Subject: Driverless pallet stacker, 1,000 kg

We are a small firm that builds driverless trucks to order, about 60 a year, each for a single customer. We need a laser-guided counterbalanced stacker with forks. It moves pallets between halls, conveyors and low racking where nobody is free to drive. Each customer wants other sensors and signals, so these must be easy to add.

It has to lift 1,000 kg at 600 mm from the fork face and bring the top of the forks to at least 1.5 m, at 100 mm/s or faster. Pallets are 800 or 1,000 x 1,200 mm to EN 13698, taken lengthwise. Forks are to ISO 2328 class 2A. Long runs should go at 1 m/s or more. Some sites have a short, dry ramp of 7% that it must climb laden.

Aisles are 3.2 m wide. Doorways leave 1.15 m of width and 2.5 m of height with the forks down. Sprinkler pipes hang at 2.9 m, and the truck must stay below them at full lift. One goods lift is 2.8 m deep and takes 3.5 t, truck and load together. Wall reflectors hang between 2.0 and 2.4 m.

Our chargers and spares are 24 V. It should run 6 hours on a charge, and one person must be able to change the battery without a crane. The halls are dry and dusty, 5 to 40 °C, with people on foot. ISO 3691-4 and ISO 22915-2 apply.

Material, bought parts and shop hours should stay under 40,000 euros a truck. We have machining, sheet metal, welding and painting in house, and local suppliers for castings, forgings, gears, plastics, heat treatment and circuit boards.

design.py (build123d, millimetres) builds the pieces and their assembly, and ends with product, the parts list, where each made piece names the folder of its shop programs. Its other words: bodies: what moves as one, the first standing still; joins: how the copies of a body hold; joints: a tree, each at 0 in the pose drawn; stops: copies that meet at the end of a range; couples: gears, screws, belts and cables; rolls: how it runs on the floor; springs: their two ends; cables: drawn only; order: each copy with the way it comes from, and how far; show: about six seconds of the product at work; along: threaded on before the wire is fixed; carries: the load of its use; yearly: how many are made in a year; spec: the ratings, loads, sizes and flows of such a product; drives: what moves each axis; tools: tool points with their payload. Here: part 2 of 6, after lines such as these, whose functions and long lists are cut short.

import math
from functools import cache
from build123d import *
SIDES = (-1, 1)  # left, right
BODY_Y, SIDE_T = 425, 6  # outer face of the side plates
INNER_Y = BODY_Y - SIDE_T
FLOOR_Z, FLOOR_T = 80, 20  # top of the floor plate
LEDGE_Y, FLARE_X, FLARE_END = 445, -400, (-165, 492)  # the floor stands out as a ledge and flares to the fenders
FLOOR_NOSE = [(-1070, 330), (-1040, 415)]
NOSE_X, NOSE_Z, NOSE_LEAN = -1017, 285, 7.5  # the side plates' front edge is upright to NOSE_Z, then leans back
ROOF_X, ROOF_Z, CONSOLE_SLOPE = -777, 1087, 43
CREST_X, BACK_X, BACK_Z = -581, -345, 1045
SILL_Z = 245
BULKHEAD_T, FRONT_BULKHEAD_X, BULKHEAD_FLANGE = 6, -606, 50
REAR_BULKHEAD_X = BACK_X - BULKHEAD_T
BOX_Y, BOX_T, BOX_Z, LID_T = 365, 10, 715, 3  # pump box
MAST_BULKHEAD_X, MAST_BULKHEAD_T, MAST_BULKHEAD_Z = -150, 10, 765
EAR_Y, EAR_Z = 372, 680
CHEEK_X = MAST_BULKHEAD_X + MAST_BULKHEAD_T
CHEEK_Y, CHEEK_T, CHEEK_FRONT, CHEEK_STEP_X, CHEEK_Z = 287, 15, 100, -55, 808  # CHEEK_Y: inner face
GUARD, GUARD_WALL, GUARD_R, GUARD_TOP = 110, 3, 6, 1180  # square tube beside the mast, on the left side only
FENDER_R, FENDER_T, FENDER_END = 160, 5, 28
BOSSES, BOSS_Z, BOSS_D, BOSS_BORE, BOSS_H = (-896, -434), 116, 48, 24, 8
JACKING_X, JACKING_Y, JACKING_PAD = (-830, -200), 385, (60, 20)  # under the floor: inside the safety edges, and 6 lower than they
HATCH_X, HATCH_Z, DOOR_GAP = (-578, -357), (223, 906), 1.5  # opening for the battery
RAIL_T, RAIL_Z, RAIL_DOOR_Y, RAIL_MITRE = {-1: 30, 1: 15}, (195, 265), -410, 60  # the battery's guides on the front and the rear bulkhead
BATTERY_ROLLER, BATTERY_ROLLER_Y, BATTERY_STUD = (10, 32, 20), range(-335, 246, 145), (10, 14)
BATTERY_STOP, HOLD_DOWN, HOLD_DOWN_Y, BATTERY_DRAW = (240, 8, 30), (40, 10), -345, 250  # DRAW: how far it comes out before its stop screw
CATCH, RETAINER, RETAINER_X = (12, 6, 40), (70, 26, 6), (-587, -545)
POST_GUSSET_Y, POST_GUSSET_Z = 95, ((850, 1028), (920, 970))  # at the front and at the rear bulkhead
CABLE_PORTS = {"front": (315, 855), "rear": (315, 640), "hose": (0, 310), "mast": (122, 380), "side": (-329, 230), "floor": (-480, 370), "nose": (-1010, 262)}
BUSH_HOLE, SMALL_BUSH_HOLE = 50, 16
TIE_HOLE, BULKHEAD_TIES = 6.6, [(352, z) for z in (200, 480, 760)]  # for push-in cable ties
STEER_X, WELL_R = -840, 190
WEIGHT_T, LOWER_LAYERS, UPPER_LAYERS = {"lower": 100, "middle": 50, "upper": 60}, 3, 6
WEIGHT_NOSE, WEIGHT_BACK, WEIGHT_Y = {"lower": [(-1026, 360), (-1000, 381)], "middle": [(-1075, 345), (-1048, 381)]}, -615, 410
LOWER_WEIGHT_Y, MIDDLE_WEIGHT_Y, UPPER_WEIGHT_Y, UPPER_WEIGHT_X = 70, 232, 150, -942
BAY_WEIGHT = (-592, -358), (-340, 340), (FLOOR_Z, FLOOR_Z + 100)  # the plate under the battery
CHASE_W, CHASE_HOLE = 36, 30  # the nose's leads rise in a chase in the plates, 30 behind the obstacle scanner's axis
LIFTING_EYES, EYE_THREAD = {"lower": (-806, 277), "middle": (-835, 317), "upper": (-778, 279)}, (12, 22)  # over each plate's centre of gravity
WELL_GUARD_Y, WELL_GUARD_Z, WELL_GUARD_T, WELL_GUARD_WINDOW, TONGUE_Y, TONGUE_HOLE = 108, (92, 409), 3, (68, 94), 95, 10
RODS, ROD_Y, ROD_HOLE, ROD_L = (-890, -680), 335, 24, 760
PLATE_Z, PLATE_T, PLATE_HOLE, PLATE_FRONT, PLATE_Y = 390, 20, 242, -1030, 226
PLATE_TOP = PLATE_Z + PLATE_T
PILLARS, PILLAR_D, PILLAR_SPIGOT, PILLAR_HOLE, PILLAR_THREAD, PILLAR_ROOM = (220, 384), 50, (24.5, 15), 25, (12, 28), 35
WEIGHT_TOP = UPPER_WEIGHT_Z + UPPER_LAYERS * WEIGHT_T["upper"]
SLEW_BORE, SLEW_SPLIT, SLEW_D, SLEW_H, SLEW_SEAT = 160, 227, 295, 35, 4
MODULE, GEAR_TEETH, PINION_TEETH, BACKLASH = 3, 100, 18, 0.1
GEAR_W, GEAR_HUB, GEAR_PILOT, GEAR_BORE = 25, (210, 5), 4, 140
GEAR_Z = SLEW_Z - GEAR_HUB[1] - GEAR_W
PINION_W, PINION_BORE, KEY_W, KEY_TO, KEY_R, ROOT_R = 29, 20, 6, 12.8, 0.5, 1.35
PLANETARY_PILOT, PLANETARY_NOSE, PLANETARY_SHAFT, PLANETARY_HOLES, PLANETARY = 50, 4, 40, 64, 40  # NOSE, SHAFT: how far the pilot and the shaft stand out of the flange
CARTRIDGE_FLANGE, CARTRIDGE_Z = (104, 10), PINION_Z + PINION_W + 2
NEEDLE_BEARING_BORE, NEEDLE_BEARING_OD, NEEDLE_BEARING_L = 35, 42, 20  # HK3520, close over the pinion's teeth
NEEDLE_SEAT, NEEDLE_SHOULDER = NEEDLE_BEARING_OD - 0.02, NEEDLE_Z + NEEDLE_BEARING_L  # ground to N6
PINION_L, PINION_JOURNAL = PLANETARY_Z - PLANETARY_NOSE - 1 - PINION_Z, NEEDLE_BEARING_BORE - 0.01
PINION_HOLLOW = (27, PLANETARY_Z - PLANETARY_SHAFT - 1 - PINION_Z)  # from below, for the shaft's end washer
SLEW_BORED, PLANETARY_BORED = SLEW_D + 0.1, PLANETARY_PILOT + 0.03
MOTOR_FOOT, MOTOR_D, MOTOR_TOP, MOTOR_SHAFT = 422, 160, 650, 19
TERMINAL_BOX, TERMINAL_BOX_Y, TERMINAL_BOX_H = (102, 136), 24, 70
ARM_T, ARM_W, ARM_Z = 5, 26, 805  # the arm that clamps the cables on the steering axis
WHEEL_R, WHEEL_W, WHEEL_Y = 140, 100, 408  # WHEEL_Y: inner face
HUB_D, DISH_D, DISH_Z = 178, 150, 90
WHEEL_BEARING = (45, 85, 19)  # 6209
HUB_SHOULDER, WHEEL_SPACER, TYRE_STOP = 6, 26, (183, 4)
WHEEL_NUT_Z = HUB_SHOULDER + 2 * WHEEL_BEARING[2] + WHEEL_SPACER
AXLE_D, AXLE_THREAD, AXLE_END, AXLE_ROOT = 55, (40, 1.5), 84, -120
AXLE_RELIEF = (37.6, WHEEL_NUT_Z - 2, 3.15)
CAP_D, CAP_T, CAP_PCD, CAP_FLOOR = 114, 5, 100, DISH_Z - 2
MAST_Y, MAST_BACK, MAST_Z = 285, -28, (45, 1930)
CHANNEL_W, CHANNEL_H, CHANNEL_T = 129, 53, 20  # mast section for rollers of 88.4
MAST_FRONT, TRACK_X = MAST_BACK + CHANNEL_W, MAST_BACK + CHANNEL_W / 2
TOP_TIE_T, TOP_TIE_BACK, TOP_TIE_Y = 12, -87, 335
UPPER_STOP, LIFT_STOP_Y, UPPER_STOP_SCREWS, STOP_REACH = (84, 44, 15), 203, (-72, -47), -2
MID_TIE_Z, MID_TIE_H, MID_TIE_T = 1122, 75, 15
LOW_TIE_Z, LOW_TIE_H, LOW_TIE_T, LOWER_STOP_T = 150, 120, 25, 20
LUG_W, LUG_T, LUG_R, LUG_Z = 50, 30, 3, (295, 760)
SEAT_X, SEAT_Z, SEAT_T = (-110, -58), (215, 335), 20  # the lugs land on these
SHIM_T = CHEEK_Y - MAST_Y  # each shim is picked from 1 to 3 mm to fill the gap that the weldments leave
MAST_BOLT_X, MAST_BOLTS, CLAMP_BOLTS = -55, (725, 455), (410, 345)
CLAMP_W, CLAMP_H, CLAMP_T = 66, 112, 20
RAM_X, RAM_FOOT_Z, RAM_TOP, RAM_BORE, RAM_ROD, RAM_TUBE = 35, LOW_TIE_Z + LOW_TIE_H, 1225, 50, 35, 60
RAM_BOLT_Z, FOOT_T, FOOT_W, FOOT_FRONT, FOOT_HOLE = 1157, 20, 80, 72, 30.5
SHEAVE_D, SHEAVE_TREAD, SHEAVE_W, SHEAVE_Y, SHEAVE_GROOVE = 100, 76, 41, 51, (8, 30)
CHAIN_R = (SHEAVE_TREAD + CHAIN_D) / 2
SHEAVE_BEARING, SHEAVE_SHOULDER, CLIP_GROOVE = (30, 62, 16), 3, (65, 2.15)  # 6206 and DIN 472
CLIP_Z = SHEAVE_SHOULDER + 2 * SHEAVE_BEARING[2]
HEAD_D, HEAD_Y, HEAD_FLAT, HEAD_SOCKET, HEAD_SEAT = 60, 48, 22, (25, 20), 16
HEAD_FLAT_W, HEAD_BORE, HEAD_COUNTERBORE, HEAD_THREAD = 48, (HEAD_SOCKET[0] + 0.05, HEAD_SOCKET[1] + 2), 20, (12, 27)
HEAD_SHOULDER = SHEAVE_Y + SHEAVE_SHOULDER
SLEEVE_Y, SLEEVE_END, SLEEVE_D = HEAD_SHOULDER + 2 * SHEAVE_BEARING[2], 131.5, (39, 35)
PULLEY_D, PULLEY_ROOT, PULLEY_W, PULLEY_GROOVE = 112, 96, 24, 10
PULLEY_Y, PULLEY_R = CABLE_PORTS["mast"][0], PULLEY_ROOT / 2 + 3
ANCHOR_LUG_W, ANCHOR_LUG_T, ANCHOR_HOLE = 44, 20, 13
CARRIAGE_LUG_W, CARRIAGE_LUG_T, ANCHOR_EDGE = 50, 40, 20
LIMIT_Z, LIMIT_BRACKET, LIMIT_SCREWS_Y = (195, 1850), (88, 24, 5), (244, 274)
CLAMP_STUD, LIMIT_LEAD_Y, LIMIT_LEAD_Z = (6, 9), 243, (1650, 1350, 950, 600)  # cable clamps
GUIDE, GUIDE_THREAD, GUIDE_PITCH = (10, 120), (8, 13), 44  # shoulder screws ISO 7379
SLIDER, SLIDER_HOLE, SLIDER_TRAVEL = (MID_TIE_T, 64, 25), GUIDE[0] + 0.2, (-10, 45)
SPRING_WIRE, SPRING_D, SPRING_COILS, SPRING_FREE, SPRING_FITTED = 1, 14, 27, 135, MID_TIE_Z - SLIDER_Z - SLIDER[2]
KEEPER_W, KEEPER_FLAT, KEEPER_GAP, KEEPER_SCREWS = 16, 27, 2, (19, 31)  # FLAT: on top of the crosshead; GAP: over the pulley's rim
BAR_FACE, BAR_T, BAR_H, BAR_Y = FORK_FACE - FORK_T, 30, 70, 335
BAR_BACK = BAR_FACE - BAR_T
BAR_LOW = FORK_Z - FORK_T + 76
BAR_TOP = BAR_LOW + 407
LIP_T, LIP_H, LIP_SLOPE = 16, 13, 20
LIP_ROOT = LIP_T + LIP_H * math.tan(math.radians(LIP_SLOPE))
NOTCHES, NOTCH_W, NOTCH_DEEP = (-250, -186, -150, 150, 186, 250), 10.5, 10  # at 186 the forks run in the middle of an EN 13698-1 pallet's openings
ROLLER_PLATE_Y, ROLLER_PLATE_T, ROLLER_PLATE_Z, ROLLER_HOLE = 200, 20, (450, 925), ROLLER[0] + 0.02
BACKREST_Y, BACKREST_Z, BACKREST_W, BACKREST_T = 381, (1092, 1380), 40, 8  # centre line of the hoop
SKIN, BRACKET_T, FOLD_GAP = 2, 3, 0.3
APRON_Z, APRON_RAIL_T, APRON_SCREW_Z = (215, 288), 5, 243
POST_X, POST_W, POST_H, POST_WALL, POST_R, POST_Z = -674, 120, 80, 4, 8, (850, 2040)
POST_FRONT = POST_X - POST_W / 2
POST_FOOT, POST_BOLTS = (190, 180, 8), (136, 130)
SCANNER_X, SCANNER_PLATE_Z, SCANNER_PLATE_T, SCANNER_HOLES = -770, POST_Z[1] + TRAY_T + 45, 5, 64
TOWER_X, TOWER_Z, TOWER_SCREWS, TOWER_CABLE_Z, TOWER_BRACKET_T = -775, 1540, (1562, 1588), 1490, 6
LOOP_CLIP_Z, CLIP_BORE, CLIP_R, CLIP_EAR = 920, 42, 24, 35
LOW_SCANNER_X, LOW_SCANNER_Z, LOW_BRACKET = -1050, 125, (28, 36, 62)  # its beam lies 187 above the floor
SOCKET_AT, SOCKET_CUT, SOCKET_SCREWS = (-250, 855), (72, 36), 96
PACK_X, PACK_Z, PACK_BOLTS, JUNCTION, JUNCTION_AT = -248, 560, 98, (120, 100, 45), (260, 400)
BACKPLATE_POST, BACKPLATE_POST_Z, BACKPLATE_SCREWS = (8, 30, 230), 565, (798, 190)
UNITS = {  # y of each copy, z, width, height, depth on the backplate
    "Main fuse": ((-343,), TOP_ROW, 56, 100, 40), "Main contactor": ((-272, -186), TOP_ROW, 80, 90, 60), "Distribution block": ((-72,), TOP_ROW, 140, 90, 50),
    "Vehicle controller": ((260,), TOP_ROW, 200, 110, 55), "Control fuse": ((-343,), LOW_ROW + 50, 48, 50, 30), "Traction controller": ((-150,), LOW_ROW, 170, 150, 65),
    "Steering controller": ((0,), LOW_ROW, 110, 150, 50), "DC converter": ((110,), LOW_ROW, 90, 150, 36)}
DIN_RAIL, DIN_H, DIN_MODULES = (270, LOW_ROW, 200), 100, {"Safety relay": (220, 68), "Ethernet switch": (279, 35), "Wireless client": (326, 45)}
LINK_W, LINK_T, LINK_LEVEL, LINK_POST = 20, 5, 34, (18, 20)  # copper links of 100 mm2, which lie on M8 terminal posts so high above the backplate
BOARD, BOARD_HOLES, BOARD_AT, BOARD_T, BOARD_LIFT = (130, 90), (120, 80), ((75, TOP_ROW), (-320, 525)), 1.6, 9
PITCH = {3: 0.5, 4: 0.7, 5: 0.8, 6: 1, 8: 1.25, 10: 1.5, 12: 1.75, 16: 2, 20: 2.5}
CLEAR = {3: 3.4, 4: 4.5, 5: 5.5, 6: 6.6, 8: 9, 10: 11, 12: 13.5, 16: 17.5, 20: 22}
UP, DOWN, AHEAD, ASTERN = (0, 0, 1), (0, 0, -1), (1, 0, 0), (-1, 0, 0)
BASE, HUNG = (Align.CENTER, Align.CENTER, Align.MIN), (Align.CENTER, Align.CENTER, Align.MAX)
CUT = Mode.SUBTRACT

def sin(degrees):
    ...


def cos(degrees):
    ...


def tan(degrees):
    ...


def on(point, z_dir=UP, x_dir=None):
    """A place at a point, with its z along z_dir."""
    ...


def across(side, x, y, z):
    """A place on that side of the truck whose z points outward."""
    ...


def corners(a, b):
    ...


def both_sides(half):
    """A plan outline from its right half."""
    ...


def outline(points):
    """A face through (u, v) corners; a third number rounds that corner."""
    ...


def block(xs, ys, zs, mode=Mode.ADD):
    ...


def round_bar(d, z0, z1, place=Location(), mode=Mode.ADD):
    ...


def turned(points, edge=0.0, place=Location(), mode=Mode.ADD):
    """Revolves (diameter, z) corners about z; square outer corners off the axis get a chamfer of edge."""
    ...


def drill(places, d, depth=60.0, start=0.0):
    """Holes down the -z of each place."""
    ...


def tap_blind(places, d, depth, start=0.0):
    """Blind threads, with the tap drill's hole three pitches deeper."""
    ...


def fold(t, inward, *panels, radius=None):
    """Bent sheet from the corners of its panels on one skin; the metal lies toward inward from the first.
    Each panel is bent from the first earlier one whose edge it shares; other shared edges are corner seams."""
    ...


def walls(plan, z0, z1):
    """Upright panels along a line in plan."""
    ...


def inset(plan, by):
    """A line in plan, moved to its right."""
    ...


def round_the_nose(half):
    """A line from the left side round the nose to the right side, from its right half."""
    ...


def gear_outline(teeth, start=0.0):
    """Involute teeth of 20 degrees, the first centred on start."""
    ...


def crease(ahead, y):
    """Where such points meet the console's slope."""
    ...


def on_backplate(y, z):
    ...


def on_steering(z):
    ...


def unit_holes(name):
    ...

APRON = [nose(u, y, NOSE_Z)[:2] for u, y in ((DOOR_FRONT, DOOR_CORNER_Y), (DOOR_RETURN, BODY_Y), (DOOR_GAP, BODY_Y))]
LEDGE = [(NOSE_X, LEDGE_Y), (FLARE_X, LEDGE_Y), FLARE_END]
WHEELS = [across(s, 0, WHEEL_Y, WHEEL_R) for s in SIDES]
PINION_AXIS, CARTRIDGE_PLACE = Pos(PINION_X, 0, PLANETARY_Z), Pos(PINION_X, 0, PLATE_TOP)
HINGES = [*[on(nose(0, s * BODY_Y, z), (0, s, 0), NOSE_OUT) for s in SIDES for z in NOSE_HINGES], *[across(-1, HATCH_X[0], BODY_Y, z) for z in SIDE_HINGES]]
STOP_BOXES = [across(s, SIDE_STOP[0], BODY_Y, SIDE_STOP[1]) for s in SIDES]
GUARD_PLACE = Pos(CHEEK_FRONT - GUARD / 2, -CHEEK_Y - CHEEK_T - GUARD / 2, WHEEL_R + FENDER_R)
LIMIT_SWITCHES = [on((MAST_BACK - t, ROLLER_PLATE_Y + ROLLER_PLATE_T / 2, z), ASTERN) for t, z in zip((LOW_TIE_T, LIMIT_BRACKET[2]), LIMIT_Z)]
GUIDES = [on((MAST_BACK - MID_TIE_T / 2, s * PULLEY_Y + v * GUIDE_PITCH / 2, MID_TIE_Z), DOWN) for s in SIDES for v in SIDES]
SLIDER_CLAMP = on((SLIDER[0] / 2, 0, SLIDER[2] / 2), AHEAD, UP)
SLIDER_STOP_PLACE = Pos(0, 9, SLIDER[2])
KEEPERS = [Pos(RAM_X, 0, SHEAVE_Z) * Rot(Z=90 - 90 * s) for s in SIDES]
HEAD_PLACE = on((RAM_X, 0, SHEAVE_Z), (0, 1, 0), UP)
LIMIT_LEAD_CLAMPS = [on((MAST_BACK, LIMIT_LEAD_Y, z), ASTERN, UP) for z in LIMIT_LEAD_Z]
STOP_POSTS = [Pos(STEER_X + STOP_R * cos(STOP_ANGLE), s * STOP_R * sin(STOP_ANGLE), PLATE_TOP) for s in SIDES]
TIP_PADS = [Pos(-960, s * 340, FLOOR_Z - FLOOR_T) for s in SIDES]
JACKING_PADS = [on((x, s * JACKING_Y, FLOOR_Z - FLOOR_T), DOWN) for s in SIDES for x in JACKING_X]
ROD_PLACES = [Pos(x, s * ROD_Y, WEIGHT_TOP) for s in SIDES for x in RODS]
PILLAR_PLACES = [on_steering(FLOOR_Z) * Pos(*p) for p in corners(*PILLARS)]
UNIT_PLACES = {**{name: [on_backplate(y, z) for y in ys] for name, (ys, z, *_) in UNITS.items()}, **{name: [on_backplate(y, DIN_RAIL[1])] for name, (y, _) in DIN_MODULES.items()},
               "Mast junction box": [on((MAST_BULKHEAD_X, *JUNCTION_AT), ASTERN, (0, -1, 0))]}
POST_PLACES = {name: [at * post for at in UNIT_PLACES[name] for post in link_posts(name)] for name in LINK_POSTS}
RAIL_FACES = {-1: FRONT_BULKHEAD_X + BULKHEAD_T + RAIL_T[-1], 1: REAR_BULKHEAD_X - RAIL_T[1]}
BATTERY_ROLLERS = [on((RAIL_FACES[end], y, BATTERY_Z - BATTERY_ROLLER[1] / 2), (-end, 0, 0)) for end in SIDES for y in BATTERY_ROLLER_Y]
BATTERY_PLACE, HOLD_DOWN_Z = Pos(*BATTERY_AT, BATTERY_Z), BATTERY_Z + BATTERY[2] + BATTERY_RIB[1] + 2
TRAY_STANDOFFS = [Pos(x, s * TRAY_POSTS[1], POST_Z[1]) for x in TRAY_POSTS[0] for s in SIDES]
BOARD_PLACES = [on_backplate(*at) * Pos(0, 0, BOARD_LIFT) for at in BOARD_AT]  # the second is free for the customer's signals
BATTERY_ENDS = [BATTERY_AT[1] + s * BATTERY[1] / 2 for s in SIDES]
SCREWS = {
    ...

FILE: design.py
    "Junction box screw": ("ISO4762", 5, 12, [on((MAST_BULKHEAD_X - 5, JUNCTION_AT[0] + s * 54, JUNCTION_AT[1]), ASTERN) for s in SIDES]),
    "Battery screw": ("ISO4762", 8, 16, [Pos(x, BATTERY_ENDS[0] - 1 - RETAINER[1] / 2, RAIL_Z[1] + RETAINER[2]) for x in RETAINER_X]),
    "Battery stop screw": ("ISO4762", 10, 20, [Pos(REAR_BULKHEAD_X - 25, HOLD_DOWN_Y + 15, HOLD_DOWN_Z + HOLD_DOWN[1])]),
    "Socket screw": ("ISO4762", 5, 10, [on((FRONT_BULKHEAD_X - 4, SOCKET_AT[0] + s * SOCKET_SCREWS / 2, SOCKET_AT[1]), ASTERN) for s in SIDES]),
    "Post screw": ("ISO4762", 10, 25, [on((FRONT_BULKHEAD_X - POST_FOOT[2], u, POST_Z[0] + POST_FOOT[1] / 2 + v), ASTERN) for u, v in corners(*POST_BOLTS)]),
    "Post fitting screw, thread lock": ("ISO4762", 4, 10, [on((POST_FRONT - TOWER_BRACKET_T, 0, z), ASTERN) for z in (*TOWER_SCREWS, LOOP_CLIP_Z + CLIP_EAR)]),
    "Tray screw, thread lock": ("ISO7380", 6, 12, [*[p * Rot(X=180) for p in TRAY_STANDOFFS], *[Pos(0, 0, SCANNER_PLATE_Z + SCANNER_PLATE_T - POST_Z[1]) * p for p in TRAY_STANDOFFS]]),
    "Scanner screw": ("ISO4762", 5, 12, [on((SCANNER_X + u, v, SCANNER_PLATE_Z), DOWN) for u, v in corners(SCANNER_HOLES, SCANNER_HOLES)]),
    "Backplate screw, thread lock": ("ISO4762", 8, 12, [on_backplate(y, BACKPLATE_POST_Z + z) * Pos(0, 0, 1.6) for y, z in corners(*BACKPLATE_SCREWS)]),
    "Unit screw": ("ISO4762", 5, 12, [at * Pos(*p, 5) for name in UNITS for at in UNIT_PLACES[name] for p in unit_holes(name)]),
    "Link screw": ("ISO4762", 8, 20, [at * Pos(0, 0, LINK_T + 1.6) for posts in POST_PLACES.values() for at in posts]),
    "Rail screw, thread lock": ("ISO7045", 5, 6, [on_backplate(DIN_RAIL[0] + s * (DIN_RAIL[2] / 2 - 9), DIN_RAIL[1]) * Pos(0, 0, 1) for s in SIDES]),
    "Board screw": ("ISO7045", 3, 6, [at * Pos(*p, BOARD_T) for at in BOARD_PLACES for p in corners(*BOARD_HOLES)]),
}


def heads(name, within=Location()):
    """The places of these screws, as seen from a piece's own place."""
    return [within.inverse() * p for p in SCREWS[name][3]]


# ================================================================ Chassis weldment
@cache
def make_floor_plate():
    half = [*FLOOR_NOSE, (NOSE_X, FLOOR_NOSE[1][1]), *LEDGE, (MAST_BULKHEAD_X, FLARE_END[1]), (MAST_BULKHEAD_X, BOX_Y + 10, 10), (CHEEK_FRONT, BOX_Y + 10, 10),
            (CHEEK_FRONT, CHEEK_Y), (CHEEK_X + 10, CHEEK_Y, 10)]
    with BuildPart() as plate:
        with BuildSketch(Plane.XY.offset(FLOOR_Z)):
            add(outline(both_sides(half)))
            with Locations((STEER_X, 0)):
                Circle(WELL_R, mode=CUT)
        extrude(amount=-FLOOR_T)
        drill(ROD_PLACES, 20, WEIGHT_TOP)
        drill(TIP_PADS, 12, start=-FLOOR_T)
        drill(heads("Edge screw"), CLEAR[6])
        drill(heads("Shelf screw"), 8)
        drill(PILLAR_PLACES, PILLAR_HOLE)
        drill(JACKING_PADS, PILLAR_HOLE)
        drill([Pos(PLATE_FRONT - WELL_GUARD_T / 2, s * TONGUE_Y, FLOOR_Z) for s in SIDES], TONGUE_HOLE)
        drill([Pos(*CABLE_PORTS["nose"], FLOOR_Z), *[Pos(CABLE_PORTS["floor"][0], s * CABLE_PORTS["floor"][1], FLOOR_Z) for s in SIDES]], SMALL_BUSH_HOLE)
    return plate.part


@cache
def make_side_plate(side):
    knee = crease(0, 0)
    with BuildPart() as plate:
        with BuildSketch(Plane.XZ.offset(-side * (BODY_Y - SIDE_T / 2))):
            add(outline([(NOSE_X, FLOOR_Z), (NOSE_X, NOSE_Z), (knee[0], knee[2], 30), (ROOF_X, ROOF_Z, 12), (CREST_X, ROOF_Z), (BACK_X, BACK_Z), (BACK_X, SILL_Z, 6),
                         (-FENDER_R / 2, SILL_Z), (-FENDER_R / 2, WHEEL_R), (-FENDER_R, WHEEL_R), (-FENDER_R, FLOOR_Z)]))
            with Locations((0, WHEEL_R)):
                Circle(FENDER_R, mode=CUT)
            with Locations(*[(x, BOSS_Z) for x in BOSSES]):
                Circle(BOSS_BORE / 2 + 5.2, mode=CUT)
            if side < 0:
                with Locations((sum(HATCH_X) / 2, sum(HATCH_Z) / 2)):
                    Rectangle(HATCH_X[1] - HATCH_X[0], HATCH_Z[1] - HATCH_Z[0], mode=CUT)
        extrude(amount=SIDE_T / 2, both=True)
        drill(heads("Hinge screw")[:2 * len(HINGES)], 5)
        drill(heads("Cover screw")[:-2], CLEAR[5])
        drill(heads("Stop box screw"), 4)
        drill(heads("Rating plate screw"), 3)
        drill(STOP_BOXES, SMALL_BUSH_HOLE)  # stop button's cable
    return plate.part


@cache
def make_front_bulkhead():
    x, y, top = FRONT_BULKHEAD_X, INNER_Y, BACK_Z
    with BuildPart() as plate:
        fold(BULKHEAD_T, AHEAD, [(x, -y, FLOOR_Z), (x, y, FLOOR_Z), (x, y, top), (x, -y, top)],
             [(x, -y, top), (x, y, top), (x + BULKHEAD_FLANGE, y, top), (x + BULKHEAD_FLANGE, -y, top)], radius=8)
        with BuildSketch(Plane.YZ.offset(x)):
            with Locations(CABLE_PORTS["front"]):
                Circle(BUSH_HOLE / 2)
            with Locations(SOCKET_AT):
                RectangleRounded(*SOCKET_CUT, 3)
            with Locations(*BULKHEAD_TIES):
                Circle(TIE_HOLE / 2)
        extrude(amount=BULKHEAD_T, mode=CUT)
        drill(heads("Post screw"), CLEAR[10], 20)
        drill(heads("Socket screw"), 5)
    return plate.part


@cache
def make_rear_bulkhead():
    with BuildPart() as plate:
        with BuildSketch(Plane.YZ.offset(REAR_BULKHEAD_X)):
            with Locations((0, FLOOR_Z)):
                Rectangle(2 * INNER_Y, BACK_Z - FLOOR_Z, align=(Align.CENTER, Align.MIN))
            with Locations(CABLE_PORTS["rear"]):
                Circle(BUSH_HOLE / 2, mode=CUT)
        extrude(amount=BULKHEAD_T)
        drill(heads("Cover screw")[-2:], CLEAR[5])
    return plate.part


@cache
def make_post_gusset():  # ties the post's seat on the front bulkhead to the rear one
    (front, rear), x = POST_GUSSET_Z, FRONT_BULKHEAD_X + BULKHEAD_T
    with BuildPart() as gusset:
        with BuildSketch(Plane.XZ):
            add(outline([*[(x, z) for z in front], *[(REAR_BULKHEAD_X, z) for z in reversed(rear)]]))
        extrude(amount=BULKHEAD_T / 2, both=True)
    return gusset.part


@cache
def make_mast_bulkhead():
    half = [(BOX_Y - BOX_T, FLOOR_Z), (BOX_Y - BOX_T, EAR_Z), (EAR_Y, EAR_Z), (EAR_Y, MAST_BULKHEAD_Z, 5)]
    with BuildPart() as plate:
        with BuildSketch(Plane.YZ.offset(MAST_BULKHEAD_X)):
            add(outline([*half, *[(-y, *rest) for y, *rest in reversed(half)]]))
            with Locations(CABLE_PORTS["hose"], *[(s * CABLE_PORTS["mast"][0], CABLE_PORTS["mast"][1]) for s in SIDES]):
                Circle(BUSH_HOLE / 2, mode=CUT)
        extrude(amount=MAST_BULKHEAD_T)
        drill([on((CHEEK_X, *CABLE_PORTS["side"]), AHEAD)], SMALL_BUSH_HOLE)
        drill(heads("Pack screw"), CLEAR[10])
        drill(heads("Junction box screw"), 5)
    return plate.part


@cache
def make_pump_box_side():
    """Runs on round the stub axle, under the fender."""
    with BuildPart() as plate:
        with BuildSketch(Plane.XZ):
            with Locations((0, WHEEL_R)):
                Circle(FENDER_R)
            add(outline([(BACK_X, FLOOR_Z), (BACK_X, BOX_Z), (MAST_BULKHEAD_X, BOX_Z), (MAST_BULKHEAD_X, EAR_Z), (CHEEK_X, EAR_Z), (CHEEK_X, SILL_Z + 15, 15),
                         (-FENDER_R * sin(17), WHEEL_R + FENDER_R * cos(17)), (0, FLOOR_Z)]))
            add(outline([(BACK_X, FLOOR_Z), (CHEEK_FRONT, FLOOR_Z), (CHEEK_FRONT, BOX_Z), (BACK_X, BOX_Z)]), mode=Mode.INTERSECT)
            with Locations((0, WHEEL_R)):
                Circle(AXLE_D / 2 + 0.1, mode=CUT)
        extrude(amount=BOX_T / 2, both=True)
        tap_blind(heads("Lid screw, thread lock", Pos(0, BOX_T / 2 - BOX_Y))[:2], 5, 11, LID_T)
    return plate.part


@cache
def make_mast_cheek():
    with BuildPart() as plate:
        with BuildSketch(Plane.XZ):
            add(outline([(CHEEK_X, FLOOR_Z), (CHEEK_X, MAST_BULKHEAD_Z), (CHEEK_STEP_X, MAST_BULKHEAD_Z, 10), (CHEEK_STEP_X, CHEEK_Z), (CHEEK_FRONT, CHEEK_Z), (CHEEK_FRONT, FLOOR_Z)]))
            with Locations((0, WHEEL_R)):
                Circle(AXLE_D / 2 + 0.1, mode=CUT)
            with Locations(*[(MAST_BOLT_X, z) for z in MAST_BOLTS + CLAMP_BOLTS]):
                Circle(CLEAR[16] / 2, mode=CUT)
        extrude(amount=CHEEK_T / 2, both=True)
    return plate.part


@cache
def make_fender():
    with BuildPart() as fender:
        with BuildSketch(Plane.XZ):
            Circle(FENDER_R)
            Circle(FENDER_R - FENDER_T, mode=CUT)
            reach = 2 * FENDER_R
            add(outline([(0, 0), (reach * cos(FENDER_END), reach * sin(FENDER_END)), (0, reach), (-reach, reach), (-reach, 0)]), mode=Mode.INTERSECT)
            with Locations((-FENDER_R, 0)):
                Rectangle(FENDER_T, WHEEL_R - FLOOR_Z, align=(Align.MIN, Align.MAX))
        extrude(amount=(WHEEL_Y + WHEEL_W - BOX_Y) / 2, both=True)
    return fender.part


@cache
def make_sill():
    with BuildPart() as sill:
        block((BACK_X, -math.sqrt(FENDER_R ** 2 - (SILL_Z - SIDE_T - WHEEL_R) ** 2)), (0, INNER_Y - BOX_Y), (-SIDE_T, 0))
    return sill.part


@cache
def make_mast_guard():
    with BuildPart() as tube:
        with BuildSketch():
            RectangleRounded(GUARD, GUARD, GUARD_R)
            RectangleRounded(GUARD - 2 * GUARD_WALL, GUARD - 2 * GUARD_WALL, GUARD_R - GUARD_WALL, mode=CUT)
        extrude(amount=GUARD_TOP - WHEEL_R - FENDER_R)
        drill(heads("Side sensor screw", GUARD_PLACE), 3, 20)
    return tube.part


@cache
def make_guard_cap():
    with BuildPart() as cap:
        with BuildSketch():
            RectangleRounded(GUARD, GUARD, GUARD_R)
        extrude(amount=GUARD_WALL)
    return cap.part


@cache
def make_jacking_boss():
    """Takes the hook of a strap that steadies the jacked truck; its weight goes on the pads under the floor."""
    with BuildPart() as boss:
        turned([(BOSS_BORE, -SIDE_T), (BOSS_BORE + 10, -SIDE_T), (BOSS_BORE + 10, 0), (BOSS_D, 0), (BOSS_D, BOSS_H), (BOSS_BORE, BOSS_H)], 1)
    return boss.part


@cache
def make_jacking_pad():  # for a toe jack or a stand, which carries 6 kN; its spigot stands in the floor plate
    (d, high), (spigot, long) = JACKING_PAD, PILLAR_SPIGOT
    with BuildPart() as pad:
        turned([(0, -long), (spigot, -long), (spigot, 0), (d, 0), (d, high), (0, high)], 1)
    return pad.part


@cache
def make_stub_axle():
    seat, thread, (root, relief, width) = WHEEL_BEARING[0] - 0.01, AXLE_THREAD[0], AXLE_RELIEF
    with BuildPart() as axle:
        turned([(0, AXLE_ROOT), (AXLE_D, AXLE_ROOT), (AXLE_D, HUB_SHOULDER), (seat, HUB_SHOULDER), (seat, relief), (thread, relief), (thread, AXLE_END), (0, AXLE_END)], 1)
        turned([(root, relief), (thread + 1, relief), (thread + 1, relief + width), (root, relief + width)], mode=CUT)
    return axle.part


@cache
def make_battery_rail(end):
    """Carries the battery's rollers and guides its side; the mitre at the door leads it in. end: -1 at the front bulkhead, 1 at the rear one."""
    face, t = RAIL_FACES[end], RAIL_T[end]
    with BuildPart() as rail:
        with BuildSketch(Plane.XY.offset(RAIL_Z[0])):
            add(outline([(face + end * t, RAIL_DOOR_Y), (face + end * t, BATTERY_ENDS[1] + 1), (face, BATTERY_ENDS[1] + 1), (face, RAIL_DOOR_Y + t * tan(RAIL_MITRE))]))
        extrude(amount=RAIL_Z[1] - RAIL_Z[0])
        drill([at for at in BATTERY_ROLLERS if abs(at.position.X - face) < 1], BATTERY_STUD[0])
        if end < 0:
            tap_blind(heads("Battery screw")[:1], 8, 14, RETAINER[2])
    return rail.part


@cache
def make_battery_stop():
    with BuildPart() as bar:
        Box(*BATTERY_STOP, align=(Align.CENTER, Align.MIN, Align.MAX))
    return bar.part


@cache
def make_battery_hold_down():  # lies over the battery's rib, so that it cannot tip as it is drawn
    with BuildPart() as bar:
        block((REAR_BULKHEAD_X - HOLD_DOWN[0], REAR_BULKHEAD_X), (HOLD_DOWN_Y, BATTERY_ENDS[1]), (HOLD_DOWN_Z, HOLD_DOWN_Z + HOLD_DOWN[1]))
        drill(heads("Battery stop screw"), 10)
    return bar.part


@cache
def make_battery_retainer():  # its slot takes up the battery's play between the guides
    with BuildPart() as plate:
        with BuildSketch():
            with Locations((RETAINER[0] / 2 - 11, 0)):
                RectangleRounded(*RETAINER[:2], 3)
            Circle(CLEAR[8] / 2, mode=CUT)
            with Locations((RETAINER_X[1] - RETAINER_X[0], 0)):
                SlotCenterToCenter(7, CLEAR[8], mode=CUT)
        extrude(amount=-RETAINER[2])
    return plate.part


@cache
def make_backplate_post():
    with BuildPart() as post:
        Box(*BACKPLATE_POST, align=(Align.MIN, Align.MAX, Align.CENTER))
        drill([on((0, BACKPLATE_SCREWS[0] / 2 - INNER_Y, s * BACKPLATE_SCREWS[1] / 2), ASTERN) for s in SIDES], 8)
    return post.part


@cache
def make_drive_pillar():  # stands in the floor plate and pilots the drive plate
    (spigot, long), top = PILLAR_SPIGOT, PLATE_Z - FLOOR_Z
    with BuildPart() as pillar:
        turned([(0, -long), (spigot, -long), (spigot, 0), (PILLAR_D, 0), (PILLAR_D, top), (spigot, top), (spigot, top + long), (0, top + long)], 1)
        tap_blind([Pos(0, 0, top + long)], *PILLAR_THREAD)
    return pillar.part


@cache
def make_mast_seat():  # sets the mast's height and stops it over its bolt holes
    (back, front), (low, top), heel = SEAT_X, SEAT_Z, MAST_BACK - LUG_W
    with BuildPart() as seat:
        with BuildSketch(Plane.XZ):
            add(outline([(back, low, 10), (front, low, 10), (front, LUG_Z[0] - 3), (front - 6, LUG_Z[0]), (heel, LUG_Z[0]), (heel, top, 5), (back, top, 10)]))
        extrude(amount=SEAT_T / 2, both=True)
    return seat.part


@cache
def make_door_catch():
    with BuildPart() as catch:
        Box(*CATCH, align=(Align.MAX, Align.MIN, Align.CENTER))
    return catch.part


@cache
def make_cover_rest():  # a flange of the console or the deck stands on it
    with BuildPart() as rest:
        Box(CATCH[2], CATCH[1], CATCH[0], align=(Align.MIN, Align.CENTER, Align.MAX))
    return rest.part


@cache
def make_apron_rail():
    (x0, y0), (x1, y1) = inset(round_the_nose(APRON), SKIN)[3:5]
    knee = x0 + (x1 - x0) * (INNER_Y - y0) / (y1 - y0)
    with BuildPart() as rail:
        panels = walls(round_the_nose([(x0, y0), (knee, INNER_Y), (NOSE_X + 22, INNER_Y)]), APRON_Z[0] + 5, APRON_Z[1] - 8)
        fold(APRON_RAIL_T, AHEAD, panels[2], panels[1], panels[3], panels[0], panels[4])
        drill(heads("Apron screw, thread lock"), 5, 12)
    return rail.part


# ================================================================ Counterweight and steering
def weight_holes(kind):
    """For the rods, and in both faces for a lifting eye; in the thinner plates the tap drill goes through."""
    t, (eye, deep) = WEIGHT_T[kind], EYE_THREAD
    faces = [on((*LIFTING_EYES[kind], s * t / 2), (0, 0, s)) for s in SIDES]
    drill(ROD_PLACES, ROD_HOLE, 2 * WEIGHT_TOP)
    tap_blind(faces, eye, deep)
    if t < 3 * deep:
        drill(faces[:1], eye - PITCH[eye], t)


def weight_outline(kind, inner_y):
    """Its nose is narrower, to pass the backplate's posts on the way in."""
    nose_corners = WEIGHT_NOSE[kind]
    return outline([(nose_corners[0][0], inner_y), *nose_corners, (UPPER_WEIGHT_X, nose_corners[1][1], 8), (UPPER_WEIGHT_X, WEIGHT_Y, 15), (WEIGHT_BACK, WEIGHT_Y, 15), (WEIGHT_BACK, inner_y)])


@cache
def make_lower_counterweight():
    with BuildPart() as plate:
        with BuildSketch():
            add(weight_outline("lower", LOWER_WEIGHT_Y))
            with Locations(Vector(CABLE_PORTS["nose"]) - Vector(CHASE_W / 2, 0)):
                SlotCenterToCenter(CHASE_W, CHASE_W, mode=CUT)
            with Locations((STEER_X, 0)):
                Circle(WELL_R, mode=CUT)
            for x, y in corners(*PILLARS)[1::2]:  # room for the pillars
                with Locations((STEER_X + x / 2, y / 2)):
                    SlotCenterToCenter(math.hypot(x, y), 2 * PILLAR_ROOM, math.degrees(math.atan2(y, x)), mode=CUT)
        extrude(amount=WEIGHT_T["lower"] / 2, both=True)
        weight_holes("lower")
    return plate.part


@cache
def make_middle_counterweight():
    """Lies beside the drive plate and reaches forward under the backplate; its hole keeps the nose's leads in their chase."""
    with BuildPart() as plate:
        with BuildSketch():
            add(weight_outline("middle", MIDDLE_WEIGHT_Y))
            with Locations(CABLE_PORTS["nose"]):
                Circle(CHASE_HOLE / 2, mode=CUT)
        extrude(amount=WEIGHT_T["middle"] / 2, both=True)
        weight_holes("middle")
    return plate.part


@cache
def make_well_guard():
    """Keeps a hand in the scanner's slot from the steering gear and the wheel; its tongues stand in the floor plate.
    A worn wheel is changed through the floor plate's well, with the truck on stands under its four jacking pads."""
    (low, top), tongue = WELL_GUARD_Z, TONGUE_HOLE / 2 - 0.5
    half = [(TONGUE_Y - tongue, low), (TONGUE_Y - tongue, FLOOR_Z - 14, 2), (TONGUE_Y + tongue, FLOOR_Z - 14, 2), (TONGUE_Y + tongue, low), (WELL_GUARD_Y, low, 4), (WELL_GUARD_Y, top, 6)]
    with BuildPart() as guard:
        with BuildSketch(Plane.YZ.offset(PLATE_FRONT)):
            add(outline([*half, *[(-y, *rest) for y, *rest in reversed(half)]]))
            with Locations((0, LOW_SCANNER_Z - 4)):
                RectangleRounded(*WELL_GUARD_WINDOW, 3, align=(Align.CENTER, Align.MIN), mode=CUT)
        extrude(amount=-WELL_GUARD_T)
        drill(heads("Well guard screw, thread lock"), CLEAR[6], WELL_GUARD_T)
    return guard.part


@cache
def make_upper_counterweight():
    """Reaches in over the drive plate, to 11 from the sweep of the motor's terminal box."""
    with BuildPart() as plate:
        with BuildSketch():
            with Locations((UPPER_WEIGHT_X, UPPER_WEIGHT_Y)):
                RectangleRounded(WEIGHT_BACK - UPPER_WEIGHT_X, WEIGHT_Y - UPPER_WEIGHT_Y, 15, align=Align.MIN)
        extrude(amount=WEIGHT_T["upper"] / 2, both=True)
        weight_holes("upper")
    return plate.part


@cache
def make_bay_counterweight():
    """Welded to the floor plate before the battery's rails go in over it."""
    xs, ys, zs = BAY_WEIGHT
    with BuildPart() as plate:
        block(xs, ys, zs)
        tap_blind([Pos(sum(xs) / 2, sum(ys) / 2, zs[1])], *EYE_THREAD)
    return plate.part


@cache
def make_drive_plate():
    with BuildPart() as plate:
        with BuildSketch(Plane.XY.offset(PLATE_Z)):
            add(outline(both_sides([(PLATE_FRONT, PLATE_Y, 15), (WEIGHT_BACK, PLATE_Y, 15)])))
            with Locations((STEER_X, 0)):
                Circle(PLATE_HOLE / 2, mode=CUT)
        extrude(amount=PLATE_T)
        turned([(0, 0), (SLEW_BORED + 1, 0), (SLEW_BORED, 0.5), (SLEW_BORED, SLEW_SEAT), (0, SLEW_SEAT)], place=on_steering(PLATE_Z), mode=CUT)  # pilot for the slewing ring
        drill([PINION_AXIS], PLANETARY_BORED)
        drill(heads("Pillar screw"), PILLAR_HOLE)
        drill(heads("Slewing ring screw"), 10)
        tap_blind(heads("Well guard screw, thread lock"), 6, 16, WELL_GUARD_T)
        drill(heads("Planetary gearbox screw"), 6)
        drill(STOP_POSTS, 10)
    return plate.part


@cache
def make_gear_blank():
    tip, (hub, rise), pilot = MODULE * (GEAR_TEETH + 2), GEAR_HUB, SLEW_BORE - 0.04
    with BuildPart() as blank:
        turned([(GEAR_BORE, 0), (tip, 0), (tip, GEAR_W), (hub, GEAR_W), (hub, GEAR_W + rise), (pilot, GEAR_W + rise), (pilot, GEAR_W + rise + GEAR_PILOT), (GEAR_BORE, GEAR_W + rise + GEAR_PILOT)], 0.5)
    return blank.part


@cache
def make_steering_gear():
    with BuildPart() as gear:
        add(make_gear_blank())
        extrude(gear_outline(GEAR_TEETH), amount=2 * GEAR_W, dir=UP, mode=Mode.INTERSECT)
        drill(heads("Drive unit screw", on_steering(GEAR_Z)), CLEAR[10], 100)
    return gear.part


@cache
def make_pinion_blank(stock=0.0):
    """stock: what is left on the bore's and the journal's diameter for grinding."""
    tip, bore, journal, (hollow, deep) = MODULE * (PINION_TEETH + 2), PINION_BORE - stock, PINION_JOURNAL + stock, PINION_HOLLOW
    with BuildPart() as blank:
        turned([(hollow, 0), (tip, 0), (tip, PINION_W), (journal + 2, PINION_W), (journal, PINION_W + 1), (journal, PINION_L), (bore, PINION_L), (bore, deep), (hollow - 1, deep), (hollow, deep - 0.5)], 0.5)
    return blank.part


@cache
def make_steering_pinion():
    """Its hardened hub runs in the needle bearing, 27 from the middle of the mesh, and is keyed on the gearbox's shaft."""
    with BuildPart() as pinion:
        add(make_pinion_blank())
        teeth = gear_outline(PINION_TEETH)
        roots = [v for v in teeth.vertices() if math.hypot(v.X, v.Y) < MODULE * (PINION_TEETH / 2 - 1.2)]
        extrude(teeth.fillet_2d(ROOT_R, roots), amount=PINION_L, dir=UP, mode=Mode.INTERSECT)
        extrude(outline(both_sides([(0, KEY_W / 2), (KEY_TO, KEY_W / 2, KEY_R)])), amount=PINION_L, dir=UP, mode=CUT)  # keyway DIN 6885, 6 x 6
    return pinion.part


@cache
def make_cartridge_blank(stock=0.0):
    """stock: what is left on the bearing seat's diameter for grinding."""
    (flange, t), neck, body, seat = CARTRIDGE_FLANGE, NEEDLE_BEARING_BORE + 2, PLANETARY_PILOT - 0.02, NEEDLE_SEAT - stock
    low, shoulder, recess = CARTRIDGE_Z - PLATE_TOP, NEEDLE_SHOULDER - PLATE_TOP, t - PLANETARY_NOSE - 0.5
    with BuildPart() as blank:
        turned([(seat, low), (body, low), (body, 0), (flange, 0), (flange, t), (PLANETARY_BORED, t), (PLANETARY_BORED, recess), (neck, recess), (neck, shoulder), (seat, shoulder)], 0.5)
    return blank.part


@cache
def make_pinion_cartridge():
    """Pilots the planetary gearbox and carries the needle bearing, which takes 2.4 kN at the rated torque and leaves the gearbox 0.8 kN."""
    with BuildPart() as cartridge:
        add(make_cartridge_blank())
        drill(heads("Planetary gearbox screw", CARTRIDGE_PLACE), CLEAR[6])
    return cartridge.part


@cache
def make_cable_arm():
    """Turns with the drive and clamps its cables on the steering axis, so that steering works on their loop and not on the terminals."""
    middle, half = STEER_X + sum(TERMINAL_BOX) / 2, ARM_W / 2
    low, tip = MOTOR_TOP - TERMINAL_BOX_H + 3, STEER_X - 12
    with BuildPart() as arm:
        with BuildSketch(Plane.XZ.offset(-TERMINAL_BOX_Y)):
            add(outline([(middle - half, low, 5), (middle + half, low, 5), (middle + half, ARM_Z + half, 20), (tip, ARM_Z + half, 5), (tip, ARM_Z - half, 5), (middle - half, ARM_Z - half, 10)]))
        extrude(amount=-ARM_T)
        drill(heads("Cable arm screw"), CLEAR[5])
        drill(heads("Arm clip screw, thread lock"), 4)
    return arm.part

# ================================================================ Load wheels
@cache
def make_wheel_hub():
    # the tyre's band is sold with a bore of 177.8 and grips by 0.29; it is drawn stretched
    bore, seat, (stop, behind) = WHEEL_BEARING[1] - 0.02, HUB_D + 0.09, TYRE_STOP
    with BuildPart() as hub:
        turned([(bore - 8, -behind), (stop, -behind), (stop, 0), (seat, 0), (seat, WHEEL_W), (DISH_D + 10, WHEEL_W), (DISH_D, DISH_Z), (bore, DISH_Z), (bore, HUB_SHOULDER), (bore - 8, HUB_SHOULDER)], 1)
        tap_blind(heads("Hub cap screw", WHEELS[0])[:3], 5, 10, CAP_T)
    return hub.part


@cache
def make_hub_cap():
    spigot, low = WHEEL_BEARING[1] - 0.2, WHEEL_NUT_Z + 0.3
    with BuildPart() as cap:
        turned([(0, CAP_FLOOR), (spigot - 9, CAP_FLOOR), (spigot - 9, low), (spigot, low), (spigot, DISH_Z), (CAP_D, DISH_Z), (CAP_D, DISH_Z + CAP_T), (64, DISH_Z + CAP_T),
                (56, WHEEL_W - 1), (0, WHEEL_W - 1)], 0.5)
        drill(heads("Hub cap screw", WHEELS[0])[:3], CLEAR[5])
    return cap.part


@cache
def make_wheel_spacer(outer):
    inside, outside = (WHEEL_BEARING[1] - 9, WHEEL_BEARING[1] - 0.3) if outer else (WHEEL_BEARING[0] + 0.3, WHEEL_BEARING[0] + 9)
    with BuildPart() as spacer:
        turned([(inside, 0), (outside, 0), (outside, WHEEL_SPACER), (inside, WHEEL_SPACER)], 0.5)
    return spacer.part


# ================================================================ Mast
def channel_place(side):
    return Pos(TRACK_X, side * MAST_Y, MAST_Z[0]) * Rot(Z=90 + 90 * side)


@cache
def make_mast_channel(side):
    # the flanges of the rolled mast section are as thick as its web
    w, h, t = CHANNEL_W / 2, CHANNEL_H, CHANNEL_T
    with BuildPart() as channel:
        with BuildSketch():
            add(outline([(-w, 0), (w, 0), (w, h), (w - t, h), (w - t, t), (t - w, t), (t - w, h), (-w, h)]))
        extrude(amount=MAST_Z[1] - MAST_Z[0])
        if side > 0:
            tap_blind(heads("Limit bracket screw", channel_place(side)), 6, 10, LIMIT_BRACKET[2])
            tap_blind([channel_place(side).inverse() * at for at in LIMIT_LEAD_CLAMPS], CLAMP_STUD[0], CLAMP_STUD[1] + 2)
    return channel.part


@cache
def make_top_tie():
    """Open to the front and over both tracks: the crosshead rises through it, and with the upper stops off the carriage is hoisted out."""
    web, flange = MAST_Y - CHANNEL_T + 2, MAST_BACK + CHANNEL_T - 2
    half = [(TOP_TIE_BACK, TOP_TIE_Y, 8), (TRACK_X, TOP_TIE_Y, 20), (MAST_FRONT, MAST_Y), (MAST_FRONT, web), (flange, web, 3), (flange, MAST_Y - CHANNEL_H),
            (MAST_BACK, MAST_Y - CHANNEL_H - 8, 5), (MAST_BACK - 10, ROLLER_PLATE_Y - 45, 20)]
    with BuildPart() as tie:
        with BuildSketch():
            add(outline(both_sides(half)))
        extrude(amount=TOP_TIE_T)
        drill(heads("Upper stop screw", Pos(0, 0, MAST_Z[1])), 10)
    return tie.part


@cache
def make_upper_stop():  # bears up on the top tie; the relief valve's whole 12.3 kN on one stop bends it to 180 MPa
    with BuildPart() as stop:
        with BuildSketch():
            with Locations((STOP_REACH, 0)):
                RectangleRounded(*UPPER_STOP[:2], 3, align=(Align.MAX, Align.CENTER))
            with Locations(*[(x, 0) for x in UPPER_STOP_SCREWS]):
                Circle(CLEAR[10] / 2, mode=CUT)
        extrude(amount=UPPER_STOP[2])
    return stop.part


@cache
def make_limit_bracket():
    with BuildPart() as bracket:
        with BuildSketch(Plane.YZ.offset(MAST_BACK)):
            with Locations((MAST_Y - 2, LIMIT_Z[1])):
                RectangleRounded(*LIMIT_BRACKET[:2], 4, align=(Align.MAX, Align.CENTER))
        extrude(amount=-LIMIT_BRACKET[2])
        drill(heads("Limit bracket screw"), CLEAR[6])
        drill(LIMIT_SWITCHES[1:], 12)
    return bracket.part


@cache
def make_middle_tie():
    with BuildPart() as tie:
        block((MAST_BACK - MID_TIE_T, MAST_BACK), (8 - MAST_Y, MAST_Y - 8), (MID_TIE_Z, MID_TIE_Z + MID_TIE_H))
        drill(heads("Cylinder screw"), CLEAR[10])
        tap_blind(GUIDES, GUIDE_THREAD[0], GUIDE_THREAD[1] + 2)
    return tie.part


@cache
def make_lower_tie():
    with BuildPart() as tie:
        block((MAST_BACK - LOW_TIE_T, MAST_BACK), (12 - MAST_Y, MAST_Y - 12), (LOW_TIE_Z, RAM_FOOT_Z))
        tap_blind(heads("Lower stop screw"), 10, 18, LOWER_STOP_T)
        drill(heads("Height encoder screw"), 5)
        drill(LIMIT_SWITCHES[:1], 12)
    return tie.part


@cache
def make_mast_lug():
    """Its round edges lead the mast in between the cheeks."""
    with BuildPart() as lug:
        with BuildSketch(Plane.XY.offset(LUG_Z[0])):
            with Locations((MAST_BACK - LUG_W / 2, 0)):
                RectangleRounded(LUG_W, LUG_T, LUG_R)
        extrude(amount=LUG_Z[1] - LUG_Z[0])
        drill([across(1, MAST_BOLT_X, LUG_T, z) for z in MAST_BOLTS + CLAMP_BOLTS], 16)
    return lug.part


@cache
def make_mast_shim():
    with BuildPart() as shim:
        with BuildSketch(Plane.XZ):
            with Locations((MAST_BACK - LUG_W / 2, sum(LUG_Z) / 2)):
                RectangleRounded(LUG_W - 2, LUG_Z[1] - LUG_Z[0], 3)
            with Locations(*[(MAST_BOLT_X, z) for z in MAST_BOLTS + CLAMP_BOLTS]):
                Circle(CLEAR[16] / 2 + 1, mode=CUT)
        extrude(amount=SHIM_T / 2, both=True)
    return shim.part


@cache
def make_mast_clamp():
    with BuildPart() as plate:
        with BuildSketch():
            with Locations((8, 0)):
                RectangleRounded(CLAMP_W, CLAMP_H, 10)
            with GridLocations(0, CLAMP_BOLTS[0] - CLAMP_BOLTS[1], 1, 2):
                Circle(CLEAR[16] / 2, mode=CUT)
        extrude(amount=CLAMP_T)
    return plate.part


@cache
def make_cylinder_foot():
    with BuildPart() as foot:
        with BuildSketch():
            add(outline(both_sides([(MAST_BACK, FOOT_W / 2), (FOOT_FRONT, FOOT_W / 2, 20)])))
            with Locations((RAM_X, 0)):
                Circle(FOOT_HOLE / 2, mode=CUT)
        extrude(amount=-FOOT_T)
    return foot.part


@cache
def make_foot_gusset():
    top = RAM_FOOT_Z - FOOT_T
    with BuildPart() as gusset:
        with BuildSketch(Plane.XZ):
            add(outline([(MAST_BACK, top), (FOOT_FRONT - 10, top), (FOOT_FRONT - 10, top - 15), (MAST_BACK + 15, LOW_TIE_Z + 10), (MAST_BACK, LOW_TIE_Z + 10)]))
        extrude(amount=FOOT_T / 2, both=True)
    return gusset.part


@cache
def make_mast_anchor_lug():
    with BuildPart() as lug:
        with BuildSketch():
            add(outline(both_sides([(MAST_BACK - RAM_X + CHAIN_R, ANCHOR_LUG_W / 2), (ANCHOR_EDGE, ANCHOR_LUG_W / 2, 12)])))
            Circle(ANCHOR_HOLE / 2, mode=CUT)
        extrude(amount=ANCHOR_LUG_T)
    return lug.part


@cache
def make_carriage_anchor_lug():  # each chain's 5.6 kN bends it to 23 MPa at its weld
    with BuildPart() as lug:
        block((-ANCHOR_EDGE, BAR_BACK - RAM_X - CHAIN_R), (-CARRIAGE_LUG_W / 2, CARRIAGE_LUG_W / 2), (ANCHOR_LUG_T - CARRIAGE_LUG_T, ANCHOR_LUG_T))
        drill([Pos(0, 0, ANCHOR_LUG_T)], ANCHOR_HOLE)
    return lug.part


@cache
def make_lower_stop():
    with BuildPart() as stop:
        with BuildSketch():
            add(outline(both_sides([(-LOW_TIE_T / 2 - 2, 27, 3), (LOW_TIE_T / 2 + STOP_REACH - MAST_BACK, 27, 3)])))
            with GridLocations(0, 28, 1, 2):
                Circle(CLEAR[10] / 2, mode=CUT)
        extrude(amount=-LOWER_STOP_T)
    return stop.part


@cache
def make_crosshead_blank():
    half = [(HEAD_D, HEAD_Y), (SLEEVE_D[0], HEAD_Y), (SLEEVE_D[0], HEAD_SHOULDER), (SHEAVE_BEARING[0] - 0.01, HEAD_SHOULDER), (SHEAVE_BEARING[0] - 0.01, SLEEVE_END - 1), (0, SLEEVE_END - 1)]
    with BuildPart() as shaft:
        turned([*half, *[(d, -z) for d, z in reversed(half)]], 1)
    return shaft.part


@cache
def make_crosshead():
    """Lies along z; the ram enters from -x."""
    with BuildPart() as shaft:
        add(make_crosshead_blank())
        tap_blind([on((0, 0, s * (SLEEVE_END - 1)), (0, 0, s)) for s in SIDES], *HEAD_THREAD)
        block((-HEAD_D, -HEAD_FLAT), (-HEAD_D, HEAD_D), (-HEAD_FLAT_W / 2, HEAD_FLAT_W / 2), CUT)
        drill([on((-HEAD_FLAT, 0, 0), ASTERN)], *HEAD_BORE)
        drill([on((HEAD_D, 0, 0), AHEAD)], HEAD_COUNTERBORE, HEAD_D - HEAD_SEAT)
        drill([on((HEAD_D, 0, 0), AHEAD)], CLEAR[12], 2 * HEAD_D)
        block((KEEPER_FLAT, HEAD_D), (-HEAD_D, HEAD_D), (-HEAD_Y, HEAD_Y), CUT)
        tap_blind(heads("Keeper screw, thread lock", HEAD_PLACE), 5, 11, BRACKET_T)
    return shaft.part


@cache
def make_chain_sheave():
    bore, (low, high), (groove, width) = SHEAVE_BEARING[1] - 0.02, SHEAVE_GROOVE, CLIP_GROOVE
    with BuildPart() as sheave:
        turned([(bore - 6, 0), (SHEAVE_D, 0), (SHEAVE_D, SHEAVE_W), (bore, SHEAVE_W), (bore, SHEAVE_SHOULDER), (bore - 6, SHEAVE_SHOULDER)], 1)
        turned([(SHEAVE_TREAD, low), (SHEAVE_D + 2, low), (SHEAVE_D + 2, high), (SHEAVE_TREAD, high)], mode=CUT)
        round_bar(groove, CLIP_Z, CLIP_Z + width, mode=CUT)
    return sheave.part


@cache
def make_pulley_sleeve():
    bore, shoulder, end = SHEAVE_BEARING[0] + 0.1, PULLEY_Y - PULLEY_W / 2 - 0.5 - SLEEVE_Y, SLEEVE_END - SLEEVE_Y
    with BuildPart() as sleeve:
        turned([(bore, 0), (SLEEVE_D[0], 0), (SLEEVE_D[0], shoulder), (SLEEVE_D[1], shoulder), (SLEEVE_D[1], end), (bore, end)], 0.5)
    return sleeve.part


@cache
def make_cable_pulley():
    bore, w = SLEEVE_D[1] + 0.25, PULLEY_W / 2
    with BuildPart() as pulley:
        turned([(bore, -w), (PULLEY_D, -w), (PULLEY_D, w), (PULLEY_D - 22, w), (PULLEY_D - 28, w - 3), (bore, w - 3)], 1)
        turned([(PULLEY_ROOT, -PULLEY_GROOVE / 2), (PULLEY_D + 2, -PULLEY_GROOVE / 2), (PULLEY_D + 2, PULLEY_GROOVE / 2), (PULLEY_ROOT, PULLEY_GROOVE / 2)], mode=CUT)
    return pulley.part


@cache
def make_keeper():  # lies over sheave and pulley, so that a slack chain or cable stays in its groove
    knee, over = HEAD_Y - 2, PULLEY_D / 2 + KEEPER_GAP
    line = [(KEEPER_SCREWS[0] - 7, KEEPER_FLAT), (knee, KEEPER_FLAT), (knee, over), (PULLEY_Y + PULLEY_W / 2, over)]
    with BuildPart() as keeper:
        fold(BRACKET_T, UP, *[[(u * KEEPER_W / 2, *p) for u, p in ((-1, a), (1, a), (1, b), (-1, b))] for a, b in zip(line, line[1:])])
        drill(heads("Keeper screw, thread lock", KEEPERS[1])[2:], CLEAR[5], BRACKET_T)
    return keeper.part


@cache
def make_tensioner_slider():
    with BuildPart() as slider:
        Box(*SLIDER, align=BASE)
        drill([Pos(0, s * GUIDE_PITCH / 2, SLIDER[2]) for s in SIDES], SLIDER_HOLE)
        drill([SLIDER_CLAMP, SLIDER_STOP_PLACE], CLAMP_STUD[0])
    return slider.part


@cache
def make_tensioner_spring():
    with BuildPart() as spring:
        round_bar(SPRING_D, 0, SPRING_FITTED)
        round_bar(SPRING_D - 2 * SPRING_WIRE, 0, SPRING_FITTED, mode=CUT)
    return spring.part


# ================================================================ Carriage
@cache
def make_fork_bar(upper):
    """ISO 2328 class 2 bar, lying along y; the lip's tip is at z = 0 and the forks bear on x = 0."""
    way = -1 if upper else 1
    place = Pos(BAR_FACE, 0, BAR_TOP if upper else BAR_LOW)
    with BuildPart() as bar:
        with BuildSketch(Plane.XZ):
            add(outline([(0, 0), (-LIP_T, 0), (-LIP_ROOT, way * LIP_H), (-BAR_T, way * LIP_H), (-BAR_T, way * BAR_H), (0, way * BAR_H)]))
        extrude(amount=BAR_Y, both=True)
        tap_blind([p for p in heads("Backrest screw", place) if 0 < way * p.position.Z < BAR_H], 10, 20, BACKREST_T)
        if upper:
            for y in NOTCHES:
                block((-BAR_T, 0), (y - NOTCH_W / 2, y + NOTCH_W / 2), (-NOTCH_DEEP, 0), CUT)
        else:
            tap_blind(heads("Distributor screw", place), 5, 12, 30)
            tap_blind(heads("Pallet switch screw", place), 5, 10, 4)
    return bar.part
